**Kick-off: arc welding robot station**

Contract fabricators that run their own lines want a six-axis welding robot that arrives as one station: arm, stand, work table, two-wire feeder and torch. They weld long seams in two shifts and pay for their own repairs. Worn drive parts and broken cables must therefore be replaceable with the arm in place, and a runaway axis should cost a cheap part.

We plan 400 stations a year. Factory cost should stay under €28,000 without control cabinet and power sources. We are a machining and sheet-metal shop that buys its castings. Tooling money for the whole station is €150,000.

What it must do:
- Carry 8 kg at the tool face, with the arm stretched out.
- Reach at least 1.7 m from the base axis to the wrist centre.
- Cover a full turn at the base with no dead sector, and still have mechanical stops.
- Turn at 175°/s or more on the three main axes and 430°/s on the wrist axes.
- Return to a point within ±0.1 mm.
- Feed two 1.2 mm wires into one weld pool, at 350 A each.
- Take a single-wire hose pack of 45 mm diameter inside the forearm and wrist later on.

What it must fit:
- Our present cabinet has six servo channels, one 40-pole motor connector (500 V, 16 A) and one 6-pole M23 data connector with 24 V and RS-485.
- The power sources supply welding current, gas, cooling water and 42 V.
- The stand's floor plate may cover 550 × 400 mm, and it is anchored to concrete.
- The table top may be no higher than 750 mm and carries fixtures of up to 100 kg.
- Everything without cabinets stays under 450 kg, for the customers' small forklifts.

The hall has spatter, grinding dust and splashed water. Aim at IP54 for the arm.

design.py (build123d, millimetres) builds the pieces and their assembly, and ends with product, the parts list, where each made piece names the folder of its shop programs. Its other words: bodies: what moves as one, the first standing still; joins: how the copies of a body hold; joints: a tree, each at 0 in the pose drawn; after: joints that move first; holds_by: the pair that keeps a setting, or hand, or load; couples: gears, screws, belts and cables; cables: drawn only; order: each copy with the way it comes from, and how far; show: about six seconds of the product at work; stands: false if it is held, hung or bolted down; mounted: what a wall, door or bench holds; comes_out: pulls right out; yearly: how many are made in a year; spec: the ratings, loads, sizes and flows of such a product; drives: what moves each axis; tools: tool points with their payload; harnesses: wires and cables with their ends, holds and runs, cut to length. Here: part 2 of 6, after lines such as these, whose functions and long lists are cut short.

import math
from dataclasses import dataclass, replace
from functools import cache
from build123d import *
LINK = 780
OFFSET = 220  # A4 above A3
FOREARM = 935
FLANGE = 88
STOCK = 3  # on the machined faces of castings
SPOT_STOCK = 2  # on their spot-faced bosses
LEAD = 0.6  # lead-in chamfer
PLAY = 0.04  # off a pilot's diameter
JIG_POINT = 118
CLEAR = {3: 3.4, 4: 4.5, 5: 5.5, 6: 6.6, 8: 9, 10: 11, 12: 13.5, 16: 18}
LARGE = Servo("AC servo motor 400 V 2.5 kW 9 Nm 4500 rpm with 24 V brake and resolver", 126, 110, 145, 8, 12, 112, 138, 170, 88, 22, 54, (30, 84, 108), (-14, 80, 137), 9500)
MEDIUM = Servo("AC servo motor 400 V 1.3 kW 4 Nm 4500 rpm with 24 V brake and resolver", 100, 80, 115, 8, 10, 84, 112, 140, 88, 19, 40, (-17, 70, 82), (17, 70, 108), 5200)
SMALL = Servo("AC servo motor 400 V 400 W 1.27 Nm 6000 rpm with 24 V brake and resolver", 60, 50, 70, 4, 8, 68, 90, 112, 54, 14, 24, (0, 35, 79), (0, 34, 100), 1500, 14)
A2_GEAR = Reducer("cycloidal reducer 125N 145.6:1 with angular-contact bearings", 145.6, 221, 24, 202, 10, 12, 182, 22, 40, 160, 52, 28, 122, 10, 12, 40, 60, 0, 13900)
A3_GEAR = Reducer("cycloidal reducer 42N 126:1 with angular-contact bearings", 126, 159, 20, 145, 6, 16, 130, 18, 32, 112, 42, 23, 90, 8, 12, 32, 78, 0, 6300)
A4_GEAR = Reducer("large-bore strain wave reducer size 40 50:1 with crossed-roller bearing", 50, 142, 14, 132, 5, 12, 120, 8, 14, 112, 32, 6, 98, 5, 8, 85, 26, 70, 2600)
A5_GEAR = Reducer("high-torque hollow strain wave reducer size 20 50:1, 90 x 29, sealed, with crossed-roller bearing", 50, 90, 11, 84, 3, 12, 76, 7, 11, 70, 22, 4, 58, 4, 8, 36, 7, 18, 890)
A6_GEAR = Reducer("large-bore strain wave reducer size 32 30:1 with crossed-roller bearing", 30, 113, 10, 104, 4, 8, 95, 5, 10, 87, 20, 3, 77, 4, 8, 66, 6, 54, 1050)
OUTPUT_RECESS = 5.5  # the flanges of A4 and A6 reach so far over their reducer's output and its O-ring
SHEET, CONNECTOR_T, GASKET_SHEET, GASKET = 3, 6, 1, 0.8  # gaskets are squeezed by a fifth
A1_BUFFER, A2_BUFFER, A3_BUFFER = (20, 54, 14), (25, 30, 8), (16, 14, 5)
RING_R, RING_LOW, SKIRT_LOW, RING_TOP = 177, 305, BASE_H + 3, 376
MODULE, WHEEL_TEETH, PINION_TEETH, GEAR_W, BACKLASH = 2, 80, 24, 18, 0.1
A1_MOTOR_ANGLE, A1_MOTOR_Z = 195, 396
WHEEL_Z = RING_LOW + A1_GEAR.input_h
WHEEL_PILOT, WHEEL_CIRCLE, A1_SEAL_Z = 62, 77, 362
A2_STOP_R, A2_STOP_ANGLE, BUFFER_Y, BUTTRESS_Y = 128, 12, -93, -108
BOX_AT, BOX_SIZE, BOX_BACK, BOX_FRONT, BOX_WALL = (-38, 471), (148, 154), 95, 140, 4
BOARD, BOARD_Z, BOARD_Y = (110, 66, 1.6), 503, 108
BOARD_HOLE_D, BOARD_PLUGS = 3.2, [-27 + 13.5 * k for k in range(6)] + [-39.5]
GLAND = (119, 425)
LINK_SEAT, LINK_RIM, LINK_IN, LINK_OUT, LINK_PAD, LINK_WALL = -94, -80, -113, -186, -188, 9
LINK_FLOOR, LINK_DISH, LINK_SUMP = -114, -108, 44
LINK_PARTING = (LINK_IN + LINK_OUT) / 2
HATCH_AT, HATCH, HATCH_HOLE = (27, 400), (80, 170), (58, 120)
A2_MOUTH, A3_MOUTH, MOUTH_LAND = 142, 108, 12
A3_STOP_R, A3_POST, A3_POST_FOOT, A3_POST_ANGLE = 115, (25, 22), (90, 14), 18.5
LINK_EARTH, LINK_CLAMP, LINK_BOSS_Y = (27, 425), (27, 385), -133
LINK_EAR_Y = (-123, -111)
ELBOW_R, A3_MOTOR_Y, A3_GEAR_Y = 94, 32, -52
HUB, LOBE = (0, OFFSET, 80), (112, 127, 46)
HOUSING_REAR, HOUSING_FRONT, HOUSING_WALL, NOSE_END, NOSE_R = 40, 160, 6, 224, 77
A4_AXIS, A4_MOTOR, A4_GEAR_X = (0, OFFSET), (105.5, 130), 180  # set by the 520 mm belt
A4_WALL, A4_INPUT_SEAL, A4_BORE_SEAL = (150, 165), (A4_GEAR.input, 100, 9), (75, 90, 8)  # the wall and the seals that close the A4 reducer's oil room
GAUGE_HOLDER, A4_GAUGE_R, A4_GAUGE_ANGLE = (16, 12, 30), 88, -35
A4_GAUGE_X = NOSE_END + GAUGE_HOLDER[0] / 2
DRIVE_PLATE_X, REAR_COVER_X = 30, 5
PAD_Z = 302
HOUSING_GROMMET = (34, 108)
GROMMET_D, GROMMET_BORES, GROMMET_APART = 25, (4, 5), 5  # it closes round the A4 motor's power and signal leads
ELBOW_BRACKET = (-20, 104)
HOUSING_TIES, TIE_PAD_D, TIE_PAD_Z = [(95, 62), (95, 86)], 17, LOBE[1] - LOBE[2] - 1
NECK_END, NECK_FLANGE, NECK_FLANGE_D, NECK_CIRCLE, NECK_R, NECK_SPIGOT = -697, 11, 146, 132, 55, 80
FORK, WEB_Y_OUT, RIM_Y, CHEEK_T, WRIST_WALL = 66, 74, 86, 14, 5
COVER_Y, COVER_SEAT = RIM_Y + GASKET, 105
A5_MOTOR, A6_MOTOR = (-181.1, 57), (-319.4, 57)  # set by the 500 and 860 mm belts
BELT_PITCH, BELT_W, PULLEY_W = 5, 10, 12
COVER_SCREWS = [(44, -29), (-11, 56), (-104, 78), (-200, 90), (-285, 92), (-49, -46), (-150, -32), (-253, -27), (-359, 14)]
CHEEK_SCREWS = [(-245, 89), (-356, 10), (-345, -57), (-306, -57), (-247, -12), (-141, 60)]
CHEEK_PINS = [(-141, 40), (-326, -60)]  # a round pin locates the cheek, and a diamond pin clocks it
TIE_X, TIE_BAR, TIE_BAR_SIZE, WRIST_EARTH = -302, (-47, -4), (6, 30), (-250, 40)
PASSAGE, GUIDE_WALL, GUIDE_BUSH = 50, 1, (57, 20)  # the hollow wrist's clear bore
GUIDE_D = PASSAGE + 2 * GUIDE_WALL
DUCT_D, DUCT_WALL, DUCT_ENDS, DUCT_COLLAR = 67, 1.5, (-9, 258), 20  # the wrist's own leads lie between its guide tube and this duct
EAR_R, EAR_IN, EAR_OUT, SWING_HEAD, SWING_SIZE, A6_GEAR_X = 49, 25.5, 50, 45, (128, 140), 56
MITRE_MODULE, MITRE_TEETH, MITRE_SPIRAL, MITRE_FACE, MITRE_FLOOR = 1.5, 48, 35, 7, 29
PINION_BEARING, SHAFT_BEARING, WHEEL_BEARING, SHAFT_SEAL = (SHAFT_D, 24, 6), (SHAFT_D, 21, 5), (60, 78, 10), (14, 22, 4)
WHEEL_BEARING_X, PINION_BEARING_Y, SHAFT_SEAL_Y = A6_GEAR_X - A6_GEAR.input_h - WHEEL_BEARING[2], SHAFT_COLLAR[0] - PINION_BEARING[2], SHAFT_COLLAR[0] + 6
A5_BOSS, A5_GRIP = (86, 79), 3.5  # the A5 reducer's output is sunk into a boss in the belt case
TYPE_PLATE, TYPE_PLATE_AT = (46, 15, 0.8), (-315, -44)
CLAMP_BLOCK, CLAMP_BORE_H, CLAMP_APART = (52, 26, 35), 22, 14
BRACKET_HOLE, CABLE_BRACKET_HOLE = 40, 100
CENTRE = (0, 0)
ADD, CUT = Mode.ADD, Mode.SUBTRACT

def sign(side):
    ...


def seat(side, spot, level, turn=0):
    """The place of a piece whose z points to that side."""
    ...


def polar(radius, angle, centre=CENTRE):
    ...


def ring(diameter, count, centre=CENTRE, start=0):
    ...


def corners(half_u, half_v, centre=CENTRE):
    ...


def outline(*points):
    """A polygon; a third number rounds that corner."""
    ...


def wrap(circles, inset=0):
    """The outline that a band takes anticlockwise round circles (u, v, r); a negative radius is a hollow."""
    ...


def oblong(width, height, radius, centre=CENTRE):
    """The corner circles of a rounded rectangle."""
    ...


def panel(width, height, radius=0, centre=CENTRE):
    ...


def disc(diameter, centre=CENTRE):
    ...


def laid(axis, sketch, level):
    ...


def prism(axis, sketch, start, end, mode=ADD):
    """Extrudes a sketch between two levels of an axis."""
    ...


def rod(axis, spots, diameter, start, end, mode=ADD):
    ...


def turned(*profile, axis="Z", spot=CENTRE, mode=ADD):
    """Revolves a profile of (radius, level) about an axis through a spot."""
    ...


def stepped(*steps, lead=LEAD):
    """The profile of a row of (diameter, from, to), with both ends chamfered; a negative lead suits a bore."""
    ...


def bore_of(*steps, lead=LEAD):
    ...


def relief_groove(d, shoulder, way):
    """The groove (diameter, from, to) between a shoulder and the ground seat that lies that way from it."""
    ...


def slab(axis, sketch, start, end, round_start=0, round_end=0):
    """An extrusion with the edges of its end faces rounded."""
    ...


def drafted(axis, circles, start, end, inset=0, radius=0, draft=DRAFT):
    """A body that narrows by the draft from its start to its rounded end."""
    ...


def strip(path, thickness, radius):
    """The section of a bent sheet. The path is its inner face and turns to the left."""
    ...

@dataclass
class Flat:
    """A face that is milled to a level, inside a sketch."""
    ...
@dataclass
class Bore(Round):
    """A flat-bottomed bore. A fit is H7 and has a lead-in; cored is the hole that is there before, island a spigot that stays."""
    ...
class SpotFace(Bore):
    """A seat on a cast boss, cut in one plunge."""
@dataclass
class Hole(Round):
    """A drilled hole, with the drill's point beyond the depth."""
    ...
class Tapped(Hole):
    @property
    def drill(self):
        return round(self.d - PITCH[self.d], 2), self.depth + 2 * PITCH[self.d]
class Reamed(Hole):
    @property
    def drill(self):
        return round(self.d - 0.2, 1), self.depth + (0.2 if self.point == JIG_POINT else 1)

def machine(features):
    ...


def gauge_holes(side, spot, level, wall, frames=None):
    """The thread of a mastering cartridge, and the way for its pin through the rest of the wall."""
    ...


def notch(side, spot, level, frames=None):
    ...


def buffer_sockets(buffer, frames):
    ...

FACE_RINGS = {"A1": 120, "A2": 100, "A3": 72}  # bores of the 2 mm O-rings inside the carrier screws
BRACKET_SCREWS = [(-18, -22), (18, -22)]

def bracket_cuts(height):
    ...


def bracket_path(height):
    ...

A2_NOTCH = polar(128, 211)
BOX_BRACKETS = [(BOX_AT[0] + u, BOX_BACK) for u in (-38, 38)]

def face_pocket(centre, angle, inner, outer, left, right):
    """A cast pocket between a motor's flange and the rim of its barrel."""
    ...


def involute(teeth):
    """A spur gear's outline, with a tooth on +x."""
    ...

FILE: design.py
def spline_points(diameter, play=0):
    """A motor shaft's twelve-tooth spline; straight flanks"""
    thinner = math.degrees(play / diameter)
    tooth = [(1.5, thinner - 10), (0, thinner - 5), (0, 5 - thinner), (1.5, 10 - thinner)]
    return [polar((diameter - play) / 2 - drop, 30 * k + angle) for k in range(12) for drop, angle in tooth]


WHEEL_SCREWS, PINION_L = ring(WHEEL_CIRCLE, 6), A1_MOTOR_Z - 4 - WHEEL_Z
WHEEL_CUTS = [Hole("screws", "+Z", WHEEL_SCREWS, GEAR_W, CLEAR[6], GEAR_W + 1), Bore("screw heads", "+Z", WHEEL_SCREWS, GEAR_W, 11, 7)]


def wheel_blank():
    with BuildPart() as blank:
        tip = MODULE * (WHEEL_TEETH / 2 + 1)
        turned((tip, 0), (tip, GEAR_W), *bore_of((WHEEL_PILOT, 0, GEAR_W)))
    return blank.part


def make_a1_wheel():
    with BuildPart() as wheel:
        prism("Z", involute(WHEEL_TEETH), 0, GEAR_W)
        turned((0, 0), (0, GEAR_W), *bore_of((WHEEL_PILOT, 0, GEAR_W)), mode=CUT)
        machine(WHEEL_CUTS)
    return wheel.part


def pinion_blank():
    with BuildPart() as blank:
        tip, bore = MODULE * (PINION_TEETH / 2 + 1), LARGE.shaft / 2 - 1.6
        turned((bore, 0), (tip, 0), (tip, GEAR_W), (17, GEAR_W), (17, PINION_L), (bore, PINION_L))
    return blank.part


def make_a1_pinion():
    with BuildPart() as pinion:
        prism("Z", involute(PINION_TEETH), 0, GEAR_W)
        rod("Z", [CENTRE], 34, GEAR_W, PINION_L)
        prism("Z", outline(*spline_points(LARGE.shaft)), 0, PINION_L, CUT)
    return pinion.part


BOX_SCREWS = corners(BOX_SIZE[0] / 2 - 9, BOX_SIZE[1] / 2 - 9, BOX_AT)
BOARD_HOLES = corners(BOARD[0] / 2 - 4, BOARD[1] / 2 - 4)
BOARD_SCREWS = [(BOX_AT[0] + u, BOARD_Z + v) for u, v in BOARD_HOLES]
BOX_FEET = [(x, RING_TOP + BRACKET_HOLE) for x, _ in BOX_BRACKETS]
BOX_CUTS = [
    Flat("lid face", "+Y", panel(BOX_SIZE[0] + 4, BOX_SIZE[1] + 4, 0, BOX_AT), BOX_FRONT),
    Tapped("lid screws", "+Y", BOX_SCREWS, BOX_FRONT, 4, 10),
    Tapped("board screws", "+Y", BOARD_SCREWS, BOARD_Y, 3, 8),
    Hole("bracket screws", "+Y", BOX_FEET, BOX_BACK + BOX_WALL, CLEAR[6], BOX_WALL + 1),
    Hole("gland", "+X", [GLAND], BOX_AT[0] + BOX_SIZE[0] / 2 + 1, 25, 8),
]


def converter_box_casting():
    with BuildPart() as box:
        rim, top = oblong(*BOX_SIZE, 10, BOX_AT), BOX_FRONT + STOCK
        add(drafted("Y", rim, top, BOX_BACK, radius=4))
        add(drafted("Y", rim, top, BOX_BACK + BOX_WALL, inset=BOX_WALL, radius=3), mode=CUT)
        rod("Y", BOX_SCREWS, 13, BOX_BACK + 2, top)
        rod("Y", BOARD_SCREWS, 8, BOX_BACK + 2, BOARD_Y)
        side = BOX_AT[0] + BOX_SIZE[0] / 2
        rod("X", [GLAND], 34, side - 5.5, side + 1)
    return box.part


def make_converter_box():
    with BuildPart() as box:
        add(converter_box_casting())
        machine(BOX_CUTS)
    return box.part


def make_converter_lid():
    with BuildPart() as lid:
        prism("Y", panel(*BOX_SIZE, 10, BOX_AT), 0, SHEET)
        rod("Y", BOX_SCREWS, CLEAR[4], 0, SHEET, CUT)
    return lid.part


def make_converter_gasket():
    with BuildPart() as gasket:
        prism("Y", panel(*BOX_SIZE, 10, BOX_AT), 0, GASKET_SHEET)
        prism("Y", panel(BOX_SIZE[0] - 12, BOX_SIZE[1] - 12, 26, BOX_AT), 0, GASKET_SHEET, CUT)
        rod("Y", BOX_SCREWS, CLEAR[4], 0, GASKET_SHEET, CUT)
    return gasket.part


def make_converter_board():
    with BuildPart() as board:
        prism("Z", panel(*BOARD[:2]), 0, BOARD[2])
        rod("Z", BOARD_HOLES, BOARD_HOLE_D, 0, BOARD[2], CUT)
    return board.part


# ---------------------------------------------------------------- link arm

A3_AXIS = (0, LINK)
LINK_SIDE = [(0, 0, 95), (0, LINK, 77), (-343, 600, -300), (-433, 440, -400), (-443, 260, -400)]
LINK_ENDS = [("A2", CENTRE, A2_GEAR, A2_MOUTH), ("A3", A3_AXIS, A3_GEAR, A3_MOUTH)]
HATCH_SCREWS = corners(HATCH[0] / 2 - 14, HATCH[1] / 2 - 12, HATCH_AT)
LINK_TOOLING = [Hole("tooling holes", "-Y", [(HATCH_AT[0], z) for z in (HATCH_AT[1] - 45, HATCH_AT[1] + 45)], LINK_IN - LINK_WALL, 6.6, LINK_WALL + 2)]
LINK_EARS = [(CENTRE, A2_NOTCH), (A3_AXIS, polar(A3_STOP_R, A3_POST_ANGLE, A3_AXIS))]  # their cartridges face the notches with the link upright and the forearm level
LINK_CUTS = [
    *[cut for axis, centre, gear, mouth in LINK_ENDS for cut in (
        Bore(f"{axis} cover face", "-Y", [centre], LINK_PAD - STOCK, mouth + 2 * MOUTH_LAND + 4, STOCK, cored=mouth),
        Bore(f"{axis} screw seat", "-Y", [centre], LINK_FLOOR - STOCK, mouth - 1, STOCK, cored=gear.out_circle - 26),
        Tapped(f"{axis} cover screws", "-Y", ring(mouth + MOUTH_LAND, 4, centre, 45), LINK_PAD, 5, 13))],
    Tapped("oil level holes", "-Y", [CENTRE, A3_AXIS], LINK_DISH, 12, 19),
    Tapped("earth stud", "-Y", [LINK_EARTH], LINK_BOSS_Y, 6, 9),
    Tapped("cable clamp", "-Y", [LINK_CLAMP], LINK_BOSS_Y, 6, 11.5),
    *[cut for _, spot in LINK_EARS for cut in gauge_holes("-Y", spot, LINK_EAR_Y[0], LINK_EAR_Y[1] - LINK_EAR_Y[0])],
    Flat("hatch face", "-Y", panel(HATCH[0] + 2, HATCH[1] + 2, 14, HATCH_AT), LINK_PAD),
    Tapped("hatch screws", "-Y", HATCH_SCREWS, LINK_PAD, 5, 13),
    *[cut for axis, centre, gear, mouth in LINK_ENDS for cut in (
        Bore(f"{axis} reducer seat", "+Y", [centre], LINK_RIM - 6, gear.output, LINK_RIM - 6 - LINK_SEAT, fit=True, cored=LINK_SUMP),
        Bore(f"{axis} O-ring seat", "+Y", [centre], LINK_SEAT, FACE_RINGS[axis] + 4, 1.5, cored=LINK_SUMP),
        Hole(f"{axis} carrier screws", "+Y", ring(gear.out_circle, gear.out_screws, centre), LINK_SEAT, CLEAR[gear.out_screw], LINK_SEAT - LINK_FLOOR + 1))],
]


def link_arm_shank():
    """What the pattern moulds by itself: the arm, drawn both ways from the parting, and the pads round its three openings."""
    with BuildPart() as link:
        for end, radius in ((LINK_OUT, 12), (LINK_IN, 17)):
            add(drafted("Y", LINK_SIDE, LINK_PARTING, end, radius=radius))
        for _, centre, _, mouth in LINK_ENDS:
            pad = mouth / 2 + MOUTH_LAND + 0.5
            turned((0, LINK_PAD - STOCK), (pad, LINK_PAD - STOCK), (pad + 0.5, LINK_OUT + 12), (0, LINK_OUT + 12), axis="Y", spot=centre)
        add(drafted("Y", oblong(*HATCH, 14, HATCH_AT), LINK_OUT + 5, LINK_PAD - STOCK, inset=-0.3))
        add(drafted("Y", [(50, 175, 24), (40, 622, 22)], LINK_IN + 1, LINK_IN - 2.5, draft=60), mode=CUT)  # the sunk field for the plates
    return link.part


def link_arm_body():
    with BuildPart() as link:
        add(link_arm_shank())
        for centre, radius, root in ((CENTRE, 108, 90), (A3_AXIS, 83, 72)):
            turned((0, LINK_RIM), (radius, LINK_RIM, 3), (radius, -102, 30), (root, -142), (0, -142), axis="Y", spot=centre)
        # Mastering ears, the rib for the A2 zero mark, and the stop lugs.
        for centre, spot in LINK_EARS:
            add(slab("Y", wrap([(*centre, 40), (*spot, 11)]), *LINK_EAR_Y, 2, 2))
        add(slab("Z", outline((85, -136), (106, -128, 4), (111, -106, 3), (85, -106)), -5, 5, 2, 2))
        add(drafted("Y", [(*polar(A2_STOP_R - 8, 90 - A2_STOP_ANGLE), 27), (*polar(96, 90 - A2_STOP_ANGLE), 34)], LINK_IN - 3, LINK_RIM - 3, radius=6, draft=10))
        add(drafted("Y", oblong(36, 26, 11, (0, LINK - A3_STOP_R)), LINK_IN - 3, LINK_RIM, radius=5, draft=4))
        for _, centre, gear, _ in LINK_ENDS:
            seat_r = gear.output / 2 - STOCK
            turned((0, LINK_SEAT - 2), (LINK_SUMP / 2 - 1, LINK_SEAT - 2), (LINK_SUMP / 2, LINK_SEAT + STOCK), (seat_r, LINK_SEAT + STOCK), (seat_r, LINK_RIM - 6),
                   (gear.pilot / 2 + 3, LINK_RIM - 6, 2), (gear.pilot / 2 + 4, -70), (0, -70), axis="Y", spot=centre, mode=CUT)
    return link.part


def link_arm_casting():
    with BuildPart() as link:
        add(link_arm_body())
        # The core: one room from hub to hub, carried through the three openings.
        add(slab("Y", wrap([(0, 40, 60), (2, LINK - 35, 48), (-334, 600, -300), (-424, 440, -400), (-434, 260, -400)]), LINK_OUT + LINK_WALL, LINK_IN - LINK_WALL, 5, 5), mode=CUT)
        add(slab("Y", wrap([(48, 130, 35), (37, LINK - 120, 34)]), LINK_OUT + LINK_WALL, LINK_IN - LINK_WALL, 5, 5), mode=CUT)
        prism("Y", panel(*HATCH_HOLE, 12, HATCH_AT), LINK_PAD - STOCK, LINK_OUT + 20, CUT)
        rod("Y", [LINK_EARTH], 16, LINK_BOSS_Y, LINK_IN - LINK_WALL + 1)
        prism("Y", panel(*CLAMP_BLOCK[:2], 5, LINK_CLAMP), LINK_BOSS_Y, LINK_IN - LINK_WALL + 1)
        for _, centre, gear, mouth in LINK_ENDS:
            dish = gear.out_circle / 2 - 13
            turned((0, -195), (mouth / 2, -195), (mouth / 2, LINK_FLOOR - STOCK), (dish, LINK_FLOOR - STOCK), (dish, LINK_DISH, 5), (0, LINK_DISH), axis="Y", spot=centre, mode=CUT)
    return link.part


def make_link_arm():
    with BuildPart() as link:
        add(link_arm_casting())
        machine(LINK_TOOLING + LINK_CUTS)
    return link.part


LINK_GROMMET = 60


def hub_cover(mouth):
    with BuildPart() as cover:
        rod("Z", [CENTRE], mouth + 2 * MOUTH_LAND + 2, 0, SHEET)
        rod("Z", [CENTRE], LINK_GROMMET, 0, SHEET, CUT)
        rod("Z", ring(mouth + MOUTH_LAND, 4, start=45), CLEAR[5], 0, SHEET, CUT)
    return cover.part


def make_a2_cover():
    return hub_cover(A2_MOUTH)


def make_a3_cover():
    return hub_cover(A3_MOUTH)


def make_link_hatch():
    with BuildPart() as hatch:
        prism("Y", panel(*HATCH, 14, HATCH_AT), LINK_PAD - SHEET, LINK_PAD)
        rod("Y", HATCH_SCREWS, CLEAR[5], LINK_PAD - SHEET, LINK_PAD, CUT)
    return hatch.part


# ---------------------------------------------------------------- arm housing and A4 drive

DRIVE_SIDE = [HUB, LOBE]
DRIVE_SCREWS = [*[polar(HUB[2] - 8, angle, A4_AXIS) for angle in (50, 120, 180, 240)], (108, 194), (52, 114)]
DRIVE_PINS = [polar(HUB[2] - 8, 150, A4_AXIS), (86, 223)]
PLATE_SCREWS, PLATE_SEAT = [polar(HUB[2] - 8, angle, A4_AXIS) for angle in (25, 195)], 6  # these earth the plate, and hold it while its belt is set
PAD_SCREWS = corners(22, 44, (92, 0))
A3_STOP = Rot(0, -A3_POST_ANGLE, 0) * Pos(A3_STOP_R, 0, 0)
A3_POST_PLACE, A3_POST_SCREWS, A3_POST_PINS, A3_POST_PIN = A3_STOP * Pos(-3, 0, 0), [(0, -33), (0, 33)], [(0, -11), (0, 11)], (12, 30)
A3_BUFFERS = [seat(side, (0, BUFFER_Y), sign(side) * A3_POST[1] / 2) for side in ("+Z", "-Z")]
A3_PORT_D, A3_PORT_ANGLES = 26, (0, 135)  # drain and filler
A3_PORTS = [Rot(0, angle, 0) * seat("-Z", (0, -20), -ELBOW_R - 2) for angle in A3_PORT_ANGLES]
A4_GAUGE = Pos(0, *A4_AXIS) * Rot(A4_GAUGE_ANGLE, 0, 0)
GAUGE_HOLDER_PLACE, GAUGE_SCREWS = A4_GAUGE * Pos(A4_GAUGE_X, A4_GAUGE_R - GAUGE_HOLDER[1] / 2, 0), [(0, -9.5), (0, 9.5)]
A4_PORT_D, A4_PORT_ANGLES = 13, (165, 285)  # filler and drain
A4_PORTS = [Pos(A4_WALL[1] + 3.5, *A4_AXIS) * Rot(angle, 0, 0) * seat("+Y", CENTRE, NOSE_R + 5) for angle in A4_PORT_ANGLES]
HOUSING_CUTS = [
    Bore("A3 reducer face", "-Y", [CENTRE], A3_GEAR_Y - STOCK, 168, STOCK, cored=A3_GEAR.pilot - 2 * STOCK),
    Bore("A3 reducer pilot", "-Y", [CENTRE], A3_GEAR_Y, A3_GEAR.pilot, 20, fit=True, cored=A3_GEAR.pilot - 2 * STOCK),
    Tapped("A3 case screws", "-Y", ring(A3_GEAR.circle, A3_GEAR.screws), A3_GEAR_Y, 6, 17),
    Bore("stop post's seat", "-Y", [polar(A3_STOP_R - 3, A3_POST_ANGLE)], A3_GEAR_Y - STOCK, A3_POST_FOOT[0] + 8, STOCK),
    Tapped("stop post's screws", "-Y", A3_POST_SCREWS, A3_GEAR_Y, 10, 23.5, [A3_POST_PLACE]),
    Reamed("stop post's pins", "-Y", A3_POST_PINS, A3_GEAR_Y, A3_POST_PIN[0], 20, [A3_POST_PLACE]),
    Flat("A3 motor face", "+Y", panel(104, 104, 12), A3_MOTOR_Y),
    Bore("A3 motor pilot", "+Y", [CENTRE], A3_MOTOR_Y, MEDIUM.pilot, 6, fit=True, cored=38),
    Bore("A3 seal seat", "+Y", [CENTRE], A3_MOTOR_Y - 6, 47, 9, fit=True, cored=38),
    Tapped("A3 motor screws", "+Y", ring(MEDIUM.circle, 4, start=45), A3_MOTOR_Y, 8, 18),
    Bore("nose face", "+X", [A4_AXIS], NOSE_END + STOCK, 2 * A4_GAUGE_R + 6, STOCK, cored=A4_GEAR.outer - 2 * STOCK),
    Tapped("gauge holder's screws", "+X", GAUGE_SCREWS, -GAUGE_HOLDER[0] / 2, 4, 11, [GAUGE_HOLDER_PLACE]),
    Bore("A4 seal and reducer seat", "+X", [A4_AXIS], NOSE_END, A4_GEAR.outer + 1, NOSE_END - A4_GEAR_X, fit=True, cored=A4_GEAR.pilot - 2 * STOCK),
    Bore("A4 reducer pilot", "+X", [A4_AXIS], A4_GEAR_X, A4_GEAR.pilot, 10, fit=True, cored=A4_GEAR.pilot - 2 * STOCK),
    Bore("A4 input seal seat", "+X", [A4_AXIS], A4_WALL[1], A4_INPUT_SEAL[1], A4_INPUT_SEAL[2] + 1, fit=True, cored=A4_INPUT_SEAL[0] + 7),
    Tapped("A4 case screws", "+X", ring(A4_GEAR.circle, A4_GEAR.screws, A4_AXIS), A4_GEAR_X, 5, 13),
    Tapped("bracket", "+X", [(ELBOW_BRACKET[0] + u, ELBOW_BRACKET[1] - v) for u, v in BRACKET_SCREWS], HOUSING_FRONT, 5, 11),
    Hole("grommet", "+X", [HOUSING_GROMMET], HOUSING_FRONT, GROMMET_D, HOUSING_WALL + 1),
    Flat("drive plate face", "-X", wrap(DRIVE_SIDE, -1), HOUSING_REAR),
    Tapped("drive plate screws", "-X", DRIVE_SCREWS + PLATE_SCREWS, HOUSING_REAR, 5, 14),
    Reamed("drive plate pins", "-X", DRIVE_PINS, HOUSING_REAR, 5, 9),
    Flat("equipment pad", "+Z", panel(176, 114, 8, (134, 0)), PAD_Z),
    Tapped("equipment screws", "+Z", PAD_SCREWS, PAD_Z, 8, 14),
    SpotFace("tie mount seats", "-Z", HOUSING_TIES, TIE_PAD_Z - SPOT_STOCK, TIE_PAD_D + 3, SPOT_STOCK),
    *[SpotFace("oil plug seat", "+Z", [CENTRE], SPOT_STOCK, boss + 3, SPOT_STOCK, [port]) for boss, ports in ((A3_PORT_D, A3_PORTS), (A4_PORT_D, A4_PORTS)) for port in ports],
    Tapped("tie mounts", "-Z", HOUSING_TIES, TIE_PAD_Z, 5, HOUSING_WALL + 5),
    Tapped("A3 oil ports", "+Z", [CENTRE], 0, 12, 39, A3_PORTS),
    Tapped("A4 oil ports", "+Z", [CENTRE], 0, 6, 10, A4_PORTS),
    Hole("A4 oil ways", "+Z", [CENTRE], 0, 4.5, 26, A4_PORTS, point=JIG_POINT),
]


def arm_housing_casting():
    with BuildPart() as housing:
        box, rear = [HUB, (-22, 106, 25), LOBE], HOUSING_REAR + 3
        add(slab("X", wrap(box), rear, HOUSING_FRONT, round_end=5))
        prism("X", wrap(DRIVE_SIDE, 0.5), HOUSING_REAR - STOCK, rear)
        turned((0, 140), (NOSE_R + 1.5, 140), (NOSE_R, NOSE_END + STOCK), (0, NOSE_END + STOCK), axis="X", spot=A4_AXIS)
        prism("Z", panel(172, 110, 8, (134, 0)), OFFSET + 30, PAD_Z + STOCK)
        # The A3 barrel, the neck that carries the box, and the web with the stop post's pad.
        add(slab("Y", wrap([(0, 0, ELBOW_R), (104, 100, 16), (64, 118, 16), (28, 113, -16)]), A3_GEAR_Y + STOCK, A3_MOTOR_Y - STOCK, 4, 6))
        add(slab("Y", wrap([(60, -10, 32), (119, 2, 22), (132, 105, 18), (70, 105, 18)]), A3_GEAR_Y + STOCK, -24, 4, 6))
        rod("Y", [CENTRE], 164, A3_GEAR_Y - STOCK, 0)
        prism("Y", panel(102, 102, 12), 0, A3_MOTOR_Y + STOCK)
        add(A3_POST_PLACE * slab("Y", panel(A3_POST[0] + 6, A3_POST_FOOT[0] + 2, 4), A3_GEAR_Y - STOCK, -19, round_end=3))
        for port in A3_PORTS:
            add(port * slab("Z", disc(A3_PORT_D), -26, SPOT_STOCK))
        for port in A4_PORTS:
            add(port * slab("Z", disc(A4_PORT_D), -8, SPOT_STOCK))
        rod("Z", HOUSING_TIES, TIE_PAD_D, TIE_PAD_Z - SPOT_STOCK, TIE_PAD_Z + 3)
        add(A4_GAUGE * slab("Z", outline((186, NOSE_R - 4), (NOSE_END + STOCK, NOSE_R - 4), (NOSE_END + STOCK, A4_GAUGE_R), (202, A4_GAUGE_R, 10)), -15, 15))  # mastering boss
        for angle in (0, 180, 270):
            add(slab("Y", face_pocket(CENTRE, angle, 57, 80, 50, 50), -2, A3_MOTOR_Y, round_start=3), mode=CUT)
        # Cored rooms.
        add(slab("X", wrap([HUB, (22, 108, 25), LOBE], HOUSING_WALL), rear + 10, HOUSING_FRONT - HOUSING_WALL, 3, 2), mode=CUT)
        prism("X", wrap(DRIVE_SIDE, HOUSING_WALL + 0.5), HOUSING_REAR - STOCK, rear + 20, CUT)
        for spot in DRIVE_SCREWS + PLATE_SCREWS + DRIVE_PINS:
            add(slab("X", disc(14, spot), HOUSING_REAR - STOCK, HOUSING_REAR + 22, round_end=4))
        pilot_r, seat_r = A4_GEAR.pilot / 2 - STOCK, A4_GEAR.outer / 2 - STOCK
        (back, front), hub_r = A4_WALL, (A4_INPUT_SEAL[0] + 7) / 2
        add(slab("X", disc(A4_GEAR.pilot, A4_AXIS), back, HOUSING_FRONT, round_start=3))
        turned((0, back), (hub_r, back), (hub_r, front), (pilot_r, front), (pilot_r, A4_GEAR_X + STOCK), (seat_r, A4_GEAR_X + STOCK), (seat_r, 230), (0, 230), axis="X", spot=A4_AXIS, mode=CUT)
        seat_r = A3_GEAR.pilot / 2 - STOCK
        turned((0, -60), (seat_r, -60), (seat_r, -12, 6), (40, 6, 8), (19, 6), (19, 40), (0, 40), axis="Y", mode=CUT)
    return housing.part


def make_arm_housing():
    with BuildPart() as housing:
        add(arm_housing_casting())
        machine(HOUSING_CUTS)
    return housing.part


A3_POST_CUTS = [
    Hole("screws", "+Y", A3_POST_SCREWS, A3_GEAR_Y, CLEAR[10], A3_POST_FOOT[1] + 1),
    Reamed("pins", "+Y", A3_POST_PINS, A3_GEAR_Y, A3_POST_PIN[0] + 0.02, 12, point=JIG_POINT),
    buffer_sockets(A3_BUFFER, A3_BUFFERS),
    notch("-Y", (3, 0), BUTTRESS_Y),
]
GAUGE_HOLDER_CUTS = [Hole("screws", "+X", GAUGE_SCREWS, GAUGE_HOLDER[0] / 2, CLEAR[4], GAUGE_HOLDER[0] + 1), *gauge_holes("+Y", CENTRE, GAUGE_HOLDER[1] / 2, GAUGE_HOLDER[1])]


def a3_post_blank():
    (foot, thick), half = A3_POST_FOOT, A3_POST[1] / 2
    side = [(A3_GEAR_Y, foot / 2), (A3_GEAR_Y - thick, foot / 2, 2), (A3_GEAR_Y - thick, half + 10, 6), (LINK_RIM + 2, half, 12), (BUTTRESS_Y, half, 3)]
    return slab("X", outline(*side, *[(y, -z, *radius) for y, z, *radius in side[::-1]]), -A3_POST[0] / 2, A3_POST[0] / 2)


def make_a3_stop_post():
    with BuildPart() as post:
        add(a3_post_blank())
        machine(A3_POST_CUTS)
    return post.part


def make_a4_gauge_holder():
    with BuildPart() as holder:
        Box(*GAUGE_HOLDER)
        machine(GAUGE_HOLDER_CUTS)
    return holder.part


TENSION = 1  # a wrist motor slides so far each way in its holes, to tune its belt, which needs 0.3
A4_BEARING = (80, 100, 10)
DRIVE_PLATE_CUTS = [
    Bore("bearing seat", "+X", [A4_AXIS], HOUSING_REAR, A4_BEARING[1] + PLAY, A4_BEARING[2] + 0.5, fit=True, cored=A4_BEARING[1] - 4),  # the outer ring is bonded where the shaft puts it
    Reamed("pins", "+X", DRIVE_PINS, HOUSING_REAR, 5.02, 7),
]
DRIVE_PLATE_HOLES = [
    Hole("cover screws", "+X", DRIVE_SCREWS, HOUSING_REAR, CLEAR[5], 11),
    Hole("plate screws", "+X", PLATE_SCREWS, HOUSING_REAR, CLEAR[5], 11),
    Hole("motor screws", "+X", ring(SMALL.circle, 4, A4_MOTOR, 45), HOUSING_REAR, 4 + 2 * TENSION, 11),
]


def drive_plate_blank():
    with BuildPart() as plate:
        prism("X", wrap(DRIVE_SIDE), DRIVE_PLATE_X, HOUSING_REAR)
        rod("X", [A4_AXIS], A4_BEARING[1] - 4, DRIVE_PLATE_X, HOUSING_REAR, CUT)
        rod("X", [A4_MOTOR], SMALL.pilot + 2 * TENSION, DRIVE_PLATE_X, HOUSING_REAR, CUT)
    return plate.part


DRIVE_PLATE_SEATS = [Bore("motor screw heads", "-X", ring(SMALL.circle, 4, A4_MOTOR, 45), DRIVE_PLATE_X, 11, 5), Bore("plate screw heads", "-X", PLATE_SCREWS, DRIVE_PLATE_X, 11, PLATE_SEAT)]


def make_a4_drive_plate():
    with BuildPart() as plate:
        add(drive_plate_blank())
        machine(DRIVE_PLATE_HOLES + DRIVE_PLATE_CUTS + DRIVE_PLATE_SEATS)
    return plate.part


# The wrist's four leads plug into couplings behind the rear cover. A duct that stands still takes them through the A4 drive
REAR_SEAT, REAR_BRACKET = 15, seat("-X", (62, 138), REAR_COVER_X)
LEAD_R, LEAD_NOTCHES = 29, {"A6 power": (20, 152, 4.2), "A6 signal": (50, 174, 5.1), "A5 signal": (80, 196, 5.1), "A5 power": (110, 218, 4.6)}  # angle at the rear and at the front, diameter
LEAD_COUPLINGS, COUPLING_D, COUPLING_BRACKET = {"A6 power": (-17, 27), "A6 signal": (-17, 61), "A5 signal": (17, 61), "A5 power": (17, 27)}, 16, (64, 61)

KEEPER_SCREWS, KEEPER_R, KEEPER_HOLE = [polar(57, angle, A4_AXIS) for angle in (150, 210)], 29, ([(0, REAR_COVER_X - SHEET / 2)], 4.5)
REAR_COVER_CUTS = [
    Flat("rim", "+X", wrap(DRIVE_SIDE, -2), DRIVE_PLATE_X),
    Hole("screws", "+X", DRIVE_SCREWS, DRIVE_PLATE_X, CLEAR[5], 24),
    Bore("screw heads", "-X", DRIVE_SCREWS, REAR_COVER_X, 10, REAR_SEAT - REAR_COVER_X),
    Bore("lead duct's seat", "-X", [A4_AXIS], REAR_COVER_X, DUCT_D + 0.5, 5, cored=60),
    Tapped("keeper screws", "-X", KEEPER_SCREWS, REAR_COVER_X, 4, 12),
    Tapped("bracket screws", "+Z", BRACKET_SCREWS, 0, 5, 11, [REAR_BRACKET]),
]


def rear_cover_body():
    return drafted("X", DRIVE_SIDE, DRIVE_PLATE_X + STOCK, REAR_COVER_X, radius=7)


def rear_cover_casting():
    with BuildPart() as cover:
        rim = DRIVE_PLATE_X + STOCK
        add(rear_cover_body())
        add(drafted("X", DRIVE_SIDE, rim, REAR_COVER_X + 4, inset=4, radius=3), mode=CUT)
        add(rod("X", DRIVE_SCREWS, 13, REAR_COVER_X + 2, rim, Mode.PRIVATE) & rear_cover_body())
        rod("X", KEEPER_SCREWS, 10, REAR_COVER_X + 2, REAR_COVER_X + 17)
        for spot in BRACKET_SCREWS:
            add(REAR_BRACKET * slab("Z", disc(11, spot), -17, -2))
        rod("X", [A4_AXIS], 60, REAR_COVER_X, rim, CUT)
    return cover.part


def make_rear_cover():
    with BuildPart() as cover:
        add(rear_cover_casting())
        machine(REAR_COVER_CUTS)
    return cover.part


def make_lead_duct():
    """Along z, at the housing's x. The leads are pressed into the keyhole notches of its two collars, and the guide tube then shuts these."""
    with BuildPart() as duct:
        (rear, front), bore, room = DUCT_ENDS, GUIDE_D / 2 + 0.25, DUCT_D / 2 - DUCT_WALL
        turned(*stepped((DUCT_D, rear, front), lead=0.3), (bore, front), (bore, front - DUCT_COLLAR), (room, front - DUCT_COLLAR - 4),
               (room, rear + DUCT_COLLAR), (bore, rear + DUCT_COLLAR), (bore, rear + LEAD), (bore + LEAD, rear))
        for *angles, d in LEAD_NOTCHES.values():
            for angle, (low, high) in zip(angles, ((rear, rear + DUCT_COLLAR), (front - DUCT_COLLAR - 4, front))):
                flare = (0.8, 0.2) if low == rear else (0.2, 1.2)
                turned((0, low), (d / 2 + flare[0], low), (d / 2, low + 5, 30), (d / 2, high - 6, 40), (d / 2 + flare[1], high), (0, high), spot=polar(LEAD_R, angle), mode=CUT)
                prism("Z", wrap([(*polar(radius, angle), d / 3) for radius in (20, LEAD_R)]), low, high, CUT)
        prism("Z", panel(10, DUCT_D, 0, (-KEEPER_R - 5, 0)), REAR_COVER_X - SHEET - 0.2, REAR_COVER_X + 0.2, CUT)
        rod("X", *KEEPER_HOLE, -DUCT_D / 2, 0, CUT)
    return duct.part


def make_duct_keeper():
    """It lies in the duct's slot with its tongue in the guide tube, and keeps both from turning and sliding."""
    with BuildPart() as keeper:
        prism("X", panel(29, 74, 6, (-KEEPER_R - 14.5, OFFSET)), REAR_COVER_X - SHEET, REAR_COVER_X)
        prism("X", panel(10, SHEET, 0, (-PASSAGE / 2 - 5, OFFSET)), REAR_COVER_X - SHEET, REAR_COVER_X)
        rod("X", KEEPER_SCREWS, CLEAR[4], REAR_COVER_X - SHEET, REAR_COVER_X, CUT)
    return keeper.part


COUPLING_BRACKET_CUTS = [bracket_cuts(0)[0], Hole("couplings", "+Y", list(LEAD_COUPLINGS.values()), 0, COUPLING_D + 0.3, SHEET + 1)]


def make_coupling_bracket():
    with BuildPart() as bracket:
        width, height = COUPLING_BRACKET
        prism("X", strip(bracket_path(height), SHEET, SHEET), -width / 2, width / 2)
        machine(COUPLING_BRACKET_CUTS)
    return bracket.part


FLAT_DEPTH = 1
A4_PULLEY_X, A4_PULLEY_BORE, A5_PULLEY_BORE, WAVE_SEATS = DRIVE_PLATE_X - 4, 78, 30, {A4_GEAR: A4_BORE_SEAL[0], A6_GEAR: WHEEL_BEARING[0]}
A4_SHAFT_FLAT = Flat("flat for the pulley", "+X", panel(30, PULLEY_W + 2, 0, (0, A4_PULLEY_X - PULLEY_W / 2 - 1)), A4_PULLEY_BORE / 2 - FLAT_DEPTH - 0.02, stock=FLAT_DEPTH)
A4_RELIEFS = [relief_groove(A4_PULLEY_BORE, A4_PULLEY_X, -1), relief_groove(A4_BEARING[0], HOUSING_REAR, -1), relief_groove(WAVE_SEATS[A4_GEAR], A4_GEAR_X - A4_GEAR.input_h, 1)]
A4_GROUND = [(A4_PULLEY_BORE - PLAY, A4_PULLEY_X - PULLEY_W, A4_RELIEFS[0][1]), (A4_BEARING[0] + 0.01, A4_PULLEY_X, A4_RELIEFS[1][1]),
             (WAVE_SEATS[A4_GEAR] - PLAY, A4_RELIEFS[2][2], A4_GEAR_X + A4_GEAR.drop - 2)]


def a4_shaft_blank(stock=0):
    with BuildPart() as shaft:
        pulley, journal, hub = [(d + stock, low, high) for d, low, high in A4_GROUND]
        collar = HOUSING_REAR + 4
        turned(*stepped(pulley, A4_RELIEFS[0], journal, A4_RELIEFS[1], (84, HOUSING_REAR, collar), (77, collar, A4_RELIEFS[2][1]), A4_RELIEFS[2], hub, lead=LEAD + stock / 2),
               *bore_of((A4_GEAR.bore, pulley[1], hub[2])))
    return shaft.part


def make_a4_hollow_shaft():
    """Along z, at the housing's x. Pulley and bearing sit at the rear; the wave generator is bonded on the front, and a seal runs on the hardened end beyond it."""
    with BuildPart() as shaft:
        add(a4_shaft_blank())
        machine([A4_SHAFT_FLAT])
    return shaft.part


A4_FACE, NECK_FACE, A4_TRACK = A4_GEAR_X + A4_GEAR.drop, FOREARM + NECK_END, 125
NECK_SCREWS = ring(NECK_CIRCLE, 8, start=22.5)
A4_FLANGE_CUTS = [
    Hole("reducer screws", "+Z", ring(A4_GEAR.out_circle, A4_GEAR.out_screws), NECK_FACE, CLEAR[5], NECK_FACE - A4_FACE + 1),
    Bore("screw heads", "+Z", ring(A4_GEAR.out_circle, A4_GEAR.out_screws), NECK_FACE, 10, 9),
    Tapped("wrist screws", "+Z", NECK_SCREWS, NECK_FACE, 6, 14),
    notch("+X", (0, A4_GAUGE_X), NECK_FLANGE_D / 2, [Rot(0, 0, A4_GAUGE_ANGLE)]),
]


def a4_flange_blank():
    with BuildPart() as flange:
        turned(*stepped((A4_TRACK, A4_FACE - OUTPUT_RECESS, NOSE_END + 2), (NECK_FLANGE_D, NOSE_END + 2, NECK_FACE)),
               *bore_of((A4_GEAR.output, A4_FACE - OUTPUT_RECESS, A4_FACE), (A4_GEAR.bore, A4_FACE, NECK_FACE - 4), (NECK_SPIGOT, NECK_FACE - 4, NECK_FACE)))
    return flange.part


def make_a4_output_flange():
    with BuildPart() as flange:
        add(a4_flange_blank())
        machine(A4_FLANGE_CUTS)
    return flange.part


A6_FACE, SLOT_X, SNOUT_END = A6_GEAR_X + A6_GEAR.drop, 22, -132
GUIDE_TUBE_CUTS = [Hole("keeper's hole", "-X", KEEPER_HOLE[0], -GUIDE_D / 2, KEEPER_HOLE[1], GUIDE_WALL + 1)]


def thin_tube(d, start, end):
    with BuildPart() as tube:
        rod("Z", [CENTRE], d, start, end)
        rod("Z", [CENTRE], d - 2 * GUIDE_WALL, start, end, CUT)
    return tube.part


def wrist_guide_blank():
    return thin_tube(GUIDE_D, DUCT_ENDS[0] - 3, FOREARM + SNOUT_END + 2)


def make_wrist_guide_tube():
    """The way for a torch's hose pack, from the rear cover to the fork. It stands still in the duct, the wrist's bush turns on its front, and it draws out rearward."""
    with BuildPart() as tube:
        add(wrist_guide_blank())
        machine(GUIDE_TUBE_CUTS)
    return tube.part


def make_a6_guide_tube():
    """It stands still in the swing housing, and is the inner wall of its oil room."""
    return thin_tube(GUIDE_D, SLOT_X, A6_FACE - 0.5)


# ---------------------------------------------------------------- wrist

ARM_SIDE = [(0, 0, 58), (-190, -205, 300), (-327, 60, 38), (-355, -22, 10), (-215, -432, -400)]
HUMP_SIDE = [(-148, 24, 14), (-148, 77, 14), (-190, -5.5, 100), (-327, 60, 37.5), (-346, -56, 12), (-312, -48, 20), (-228, -77, -60)]
MOTOR_ROOM = [(-156, 26, 7), (-160, 78, 11), (-329, 63, 29), (-341, -51, 11), (-313, -46, 16), (-228, -77, -66)]
WRIST_MOTOR_SCREWS = ring(SMALL.circle, 4, A5_MOTOR, 45) + ring(SMALL.circle, 4, A6_MOTOR, 45)
A5_FACE, A5_OUT_SCREWS = EAR_OUT + A5_GEAR.drop, ring(A5_GEAR.out_circle, A5_GEAR.out_screws)
HUMP_Y, PLATE_RIVETS = WEB_Y_OUT - 1, ring(TYPE_PLATE[0] - 7, 2, TYPE_PLATE_AT)
WRIST_TOOLING = [Hole("tooling holes", "+Y", [(-250, 10), (-250, 70), (-325, 0)], WEB_Y_OUT + 2, 6.6, 11)]
WRIST_CUTS = [
    Flat("cheek face", "-Y", wrap(HUMP_SIDE, -2), -FORK, stock=NECK_FLANGE_D / 2 - FORK),
    Flat("A5 motor face", "-Y", panel(63, 62, 21, A5_MOTOR), FORK, stock=2),
    Flat("A6 motor face", "-Y", panel(63, 62, 21, A6_MOTOR), FORK, stock=2),
    Bore("A5 reducer seat", "-Y", [CENTRE], FORK - 1.5, A5_GEAR.output, A5_FACE - FORK + 1.5, fit=True, cored=46),
    Tapped("cheek screws", "-Y", CHEEK_SCREWS, -FORK, 5, 14),
    Reamed("cheek pins", "-Y", CHEEK_PINS, -FORK, 5, 9),
    Flat("cover face", "+Y", wrap(ARM_SIDE, -2), RIM_Y),
    Bore("reducer screw heads", "+Y", A5_OUT_SCREWS, A5_BOSS[1], 8, A5_BOSS[1] - A5_FACE - A5_GRIP),
    Bore("motor pilots", "+Y", [A5_MOTOR, A6_MOTOR], WEB_Y_OUT + 2, SMALL.pilot + 2 * TENSION, 12.5, cored=46),
    Bore("motor screw seats", "+Y", WRIST_MOTOR_SCREWS, RIM_Y, 11, RIM_Y - WEB_Y_OUT),
    Hole("reducer screws", "+Y", A5_OUT_SCREWS, A5_FACE + A5_GRIP, CLEAR[4], A5_GRIP + 1),
    Hole("motor screws", "+Y", WRIST_MOTOR_SCREWS, WEB_Y_OUT, 4 + 2 * TENSION, 9),
    Tapped("cover screws", "+Y", COVER_SCREWS, RIM_Y, 4, 9),
    Tapped("earth stud", "+Y", [WRIST_EARTH], WEB_Y_OUT + 2, 6, 11),
    Bore("flange face and spigot", "-X", [CENTRE], NECK_END - STOCK, NECK_FLANGE_D + 4, STOCK, fit=True, island=NECK_SPIGOT - PLAY),
    Hole("flange screws", "-X", NECK_SCREWS, NECK_END, CLEAR[6], NECK_FLANGE + 1),
    Hole("guide tube", "+X", [CENTRE], SNOUT_END, GUIDE_D + 2, 150),
    Reamed("guide bush", "+X", [CENTRE], SNOUT_END, *GUIDE_BUSH, point=JIG_POINT),
    Hole("plate rivets", "+Y", PLATE_RIVETS, HUMP_Y, 2, 4, point=JIG_POINT),
]


def wrist_body_casting():
    with BuildPart() as wrist:
        # The neck flares into its flange, with a flute for each screw.
        back = NECK_END + NECK_FLANGE
        turned((0, NECK_END - STOCK), (NECK_FLANGE_D / 2, NECK_END - STOCK), (NECK_FLANGE_D / 2, back + 3, 6), (NECK_R + 3, back + 50, 120), (NECK_R, -420), (NECK_R - 1, -350), (0, -350), axis="X")
        for k, spot in enumerate(NECK_SCREWS):
            prism("X", wrap([(*spot, 6.5), (*polar(80, 22.5 + 45 * k), 10)]), back, back + 90, CUT)
        loft([laid("X", panel(82, 78, 32), -425), laid("X", panel(104, 100, 38, (2, 0)), -392), laid("X", panel(128, 116, 30, (4, -2)), -352)])
        add(slab("Y", wrap(HUMP_SIDE), -NECK_FLANGE_D / 2, HUMP_Y, round_end=5))  # as cast it lies level on rim and flange
        add(slab("Y", wrap(ARM_SIDE), FORK, RIM_Y + STOCK, round_start=3))
        rod("Y", [CENTRE], A5_GEAR.output + 7, FORK - 1.5, FORK + 1)
        add(slab("X", disc(GUIDE_BUSH[0] + 8), -300, SNOUT_END, round_end=2))
        turned((0, -78), (11, -78, 4), (17, -66), (0, -66), spot=(-329, 10))  # boss for a hose holder
        # Cored rooms: the neck, the motors, the belts.
        turned((0, NECK_END - 5), (36, NECK_END - 5), (36, back - 1), (NECK_R - 2, back + 2, 8), (NECK_R - WRIST_WALL, -420), (NECK_R - WRIST_WALL - 1, -340), (0, -340), axis="X", mode=CUT)
        prism("Y", wrap(MOTOR_ROOM), -NECK_FLANGE_D / 2, FORK + 1, CUT)
        (y, z), (thick, wide) = TIE_BAR, TIE_BAR_SIZE  # the leads are tied side by side to a tongue on the front wall
        tongue = outline((TIE_X - 12, z - wide / 2, 4), (TIE_X + 12, z - wide / 2, 4), (-286, -48, 3), (-262, -23, 10), (-242, -16, 3), (TIE_X + 14, z + wide / 2, 8), (TIE_X - 12, z + wide / 2, 4))
        add(slab("Y", tongue, y - thick / 2, y + thick / 2, 2, 2))
        for motor in (A5_MOTOR, A6_MOTOR):
            prism("Y", panel(60, 59, 20, motor), FORK - 2, FORK + 2)
        add(slab("Y", wrap(ARM_SIDE, WRIST_WALL), WEB_Y_OUT + 2, RIM_Y + STOCK, round_start=2), mode=CUT)
        add(slab("Y", disc(A5_BOSS[0]), WEB_Y_OUT, A5_BOSS[1], round_end=2))
        rod("Y", COVER_SCREWS, 9.4, WEB_Y_OUT, RIM_Y + STOCK)
        for spot in CHEEK_SCREWS + CHEEK_PINS:
            add(slab("Y", disc(12.6, spot), -FORK - STOCK, -FORK + 20, round_end=4))
        rod("Y", [CENTRE, A5_MOTOR, A6_MOTOR], 46, FORK - 3, RIM_Y, CUT)
        rod("X", [CENTRE], 46, -300, -120, CUT)
    return wrist.part


def make_wrist_body():
    with BuildPart() as wrist:
        add(wrist_body_casting())
        machine(WRIST_TOOLING + WRIST_CUTS)
    return wrist.part


def make_type_plate():
    with BuildPart() as plate:
        prism("Y", panel(*TYPE_PLATE[:2], 1, TYPE_PLATE_AT), HUMP_Y, HUMP_Y + TYPE_PLATE[2])
        rod("Y", PLATE_RIVETS, 2.3, HUMP_Y, HUMP_Y + TYPE_PLATE[2], CUT)
    return plate.part


def scallop(spot):
    """A screw's recess is set outward, so that it opens through the cover's side."""
    edge = wrap(ARM_SIDE).outer_wire().closest_points(Vertex(*spot, 0))[0]
    return tuple(round(value, 1) for value in Vector(spot) + (edge - Vector(spot)).normalized() * 2)[:2]


BELT_COVER_CUTS = [
    Flat("rim", "-Y", wrap(ARM_SIDE, -2), COVER_Y),
    Hole("screws", "-Y", COVER_SCREWS, COVER_Y, CLEAR[4], COVER_SEAT - COVER_Y + 1),
    Bore("screw heads", "+Y", [scallop(spot) for spot in COVER_SCREWS], COVER_SEAT + 18, 12, 18),
]


def cover_crown(wall):
    """The belt cover's outside, or with a wall its inside: it rises from a bevelled nose toward the A6 motor and falls off behind it."""
    with BuildPart() as crown:
        add(drafted("Y", ARM_SIDE, COVER_Y - STOCK, 130, inset=wall, draft=1))
        prism("Z", outline((70, 112 - wall), (-290, 122 - wall, 60), (-375, 109 - wall), (-375, 140), (70, 140)), -80, 110, CUT)
        top = [face for face in crown.faces() if face.normal_at().Y > 0.9]
        fillet([edge for face in top for edge in face.edges() if sum(edge in other.edges() for other in top) == 1], 7.5 - wall)
        bevel = seat("+Y", (-20, 0), -1.4 * wall, -80)
        revolve(bevel * (Plane.XZ * outline((81, 101), (81, 121), (59, 121))), Axis.Z.located(bevel), 160, mode=CUT)
    return crown.part


def belt_cover_room():
    with BuildPart() as room:
        add(cover_crown(4))
        for spot in COVER_SCREWS:
            turned((0, 80), (5.2, 80), (5.4, COVER_SEAT - 4), (0, COVER_SEAT - 4), axis="Y", spot=spot, mode=CUT)
            turned((0, COVER_SEAT - 5), (7.6, COVER_SEAT - 5), (8.4, COVER_SEAT), (9, 130), (0, 130), axis="Y", spot=scallop(spot), mode=CUT)
    return room.part


def belt_cover_casting():
    with BuildPart() as cover:
        add(cover_crown(0))
        add(belt_cover_room(), mode=CUT)
    return cover.part


def make_belt_cover():
    with BuildPart() as cover:
        add(belt_cover_casting())
        machine(BELT_COVER_CUTS)
    return cover.part


def make_cover_gasket():
    with BuildPart() as gasket:
        prism("Y", wrap(ARM_SIDE), RIM_Y, RIM_Y + GASKET_SHEET)
        prism("Y", wrap(ARM_SIDE, WRIST_WALL), RIM_Y, RIM_Y + GASKET_SHEET, CUT)
        rod("Y", COVER_SCREWS, 9.4, RIM_Y, RIM_Y + GASKET_SHEET)
        rod("Y", COVER_SCREWS, CLEAR[4], RIM_Y, RIM_Y + GASKET_SHEET, CUT)
    return gasket.part


CHEEK_GAUGE, CHEEK_SEAT = (46, 46), -FORK - 8
CHEEK_CUTS = [
    Flat("joint face", "+Y", panel(440, 180, 0, (-152, 15)), -FORK),
    Bore("bearing seat", "+Y", [CENTRE], -FORK, 37, 8, fit=True),
    Bore("inner ring relief", "+Y", [CENTRE], -FORK - 8, 32, 1.5),
    Reamed("pins", "+Y", CHEEK_PINS, -FORK, 5.02, 9),
    Hole("screws", "+Y", CHEEK_SCREWS, -FORK, CLEAR[5], CHEEK_T + 1),
    *gauge_holes("-Y", CHEEK_GAUGE, -FORK - CHEEK_T, CHEEK_T),
    Bore("screw heads", "-Y", CHEEK_SCREWS, -FORK - CHEEK_T, 10, CHEEK_T - 8),
]


def cheek_body():
    side = [(0, 0, 58), (*CHEEK_GAUGE, 14), (-110, -8, 100), *ARM_SIDE[1:3], *HUMP_SIDE[4:]]
    return drafted("Y", side, -FORK + STOCK, -FORK - CHEEK_T, radius=6)


def cheek_casting():
    with BuildPart() as cheek:
        add(cheek_body())
        for pocket in ([(-62, 10, 30), (-104, 22, 26)], [(-185, 50, 30), (-318, 56, 28), (-326, -10, 16)]):
            add(drafted("Y", pocket, -FORK + STOCK, -FORK - 8, radius=4, draft=5), mode=CUT)
    return cheek.part


def make_support_cheek():
    with BuildPart() as cheek:
        add(cheek_casting())
        machine(CHEEK_CUTS)
    return cheek.part


STUB_Y, STUB_D, A6_GAUGE_X = -FORK - 1, 25, 82
SWING_PORTS = [seat("+Z", (0, 36), EAR_R + 1), seat("-Z", (36, 0), -EAR_R - 5)]  # oil filler and drain
SWING_CUTS = [
    Flat("front face", "+X", panel(SWING_SIZE[0] + 4, SWING_SIZE[1] + 4), FLANGE - 1),
    Bore("A6 seal and reducer seat", "+X", [CENTRE], FLANGE - 1, A6_GEAR.outer + 2, FLANGE - 1 - A6_GEAR_X, fit=True, cored=68),
    Bore("A6 reducer pilot", "+X", [CENTRE], A6_GEAR_X, A6_GEAR.pilot, 6, fit=True, cored=68),
    Bore("mitre wheel's bearing seat", "+X", [CENTRE], A6_GEAR_X - 6, WHEEL_BEARING[1], WHEEL_BEARING[2], fit=True, cored=68),
    Bore("mitre wheel room", "+X", [CENTRE], WHEEL_BEARING_X, WHEEL_BEARING[1] - 2.4, WHEEL_BEARING_X - MITRE_FLOOR, cored=44),
    Bore("guide tube", "+X", [CENTRE], MITRE_FLOOR, GUIDE_D + 0.1, MITRE_FLOOR - SLOT_X, fit=True, cored=44),
    Bore("passage", "+X", [CENTRE], SLOT_X, PASSAGE, 6, cored=44),
    Bore("A5 reducer face", "+Y", [CENTRE], SWING_SIZE[0] / 2, A5_GEAR.outer + 2, SWING_SIZE[0] / 2 - EAR_OUT, cored=68),
    Bore("A5 reducer pilot and mitre room", "+Y", [CENTRE], EAR_OUT, A5_GEAR.pilot, EAR_OUT - MITRE_FLOOR, fit=True),
    Tapped("A5 case screws", "+Y", ring(A5_GEAR.circle, A5_GEAR.screws), EAR_OUT, 3, 6.5),
    Bore("bearing stub", "-Y", [CENTRE], STUB_Y - 7, 52, 7, fit=True, island=STUB_D + 0.01),
    Hole("holes in the far ear", "-Y", [polar(36, way * angle) for way in (1, -1) for angle in (65, 80, 95, 125)], 2 - FORK, 4, FORK - 1 - EAR_IN),
    Tapped("hose guard's thread", "+Z", [(0, -38)], EAR_R, 6, 9, [Rot(0, -20, 0)], point=JIG_POINT),
    Tapped("A6 case screws", "+X", ring(A6_GEAR.circle, A6_GEAR.screws, start=22.5), A6_GEAR_X, 4, 7.5),
    Tapped("oil ports", "+Z", [CENTRE], 0, 6, 18.5, SWING_PORTS),
    *gauge_holes("-Z", (A6_GAUGE_X, 0), -SWING_SIZE[1] / 2, 13),
    notch("-Y", (round(math.hypot(*CHEEK_GAUGE), 2), 0), -SWING_SIZE[0] / 2),  # A5 is mastered at -45 degrees
]


def swing_housing_casting():
    with BuildPart() as swing:
        half_y, half_z = SWING_SIZE[0] / 2, SWING_SIZE[1] / 2
        facets = [(half_y, 26), (28, half_z), (-28, half_z), (-half_y, 26), (-half_y, -26), (-28, -half_z), (28, -half_z), (half_y, -26)]
        add(slab("X", outline(*[(*spot, 22) for spot in facets]), SWING_HEAD, FLANGE - 1 + STOCK, round_start=6))
        add(slab("Y", wrap([(0, 0, EAR_R), (54, -44, 9), (54, 44, 9)]), -EAR_OUT + 1, EAR_OUT - 1, 5, 3))
        rod("Y", [CENTRE], A5_GEAR.outer + 1, 0, EAR_OUT + STOCK)
        turned((0, STUB_Y - 7), (14.5, STUB_Y - 7), (14.5, -FORK + 2), (40, -FORK + 2, 3), (44, -40), (0, -40), axis="Y")
        for port in SWING_PORTS:
            add(port * slab("Z", disc(13), -6, 0))
        prism("Z", panel(100, 2 * EAR_IN, 3, (SLOT_X - 53, 0)), -80, 80, CUT)  # the hose's way
        turned((0, 10), (22, 10), (22, MITRE_FLOOR + STOCK), (34, MITRE_FLOOR + STOCK), (34, A6_GEAR_X + STOCK), (53, A6_GEAR_X + STOCK), (53, 95), (0, 95), axis="X", mode=CUT)
        rod("Y", [CENTRE], 67, MITRE_FLOOR + STOCK, 60, CUT)
        add(slab("Y", disc(46, (-8, 0)), 12 - FORK, -EAR_IN, round_start=6), mode=CUT)
    return swing.part


def make_swing_housing():
    with BuildPart() as swing:
        add(swing_housing_casting())
        machine(SWING_CUTS)
    return swing.part
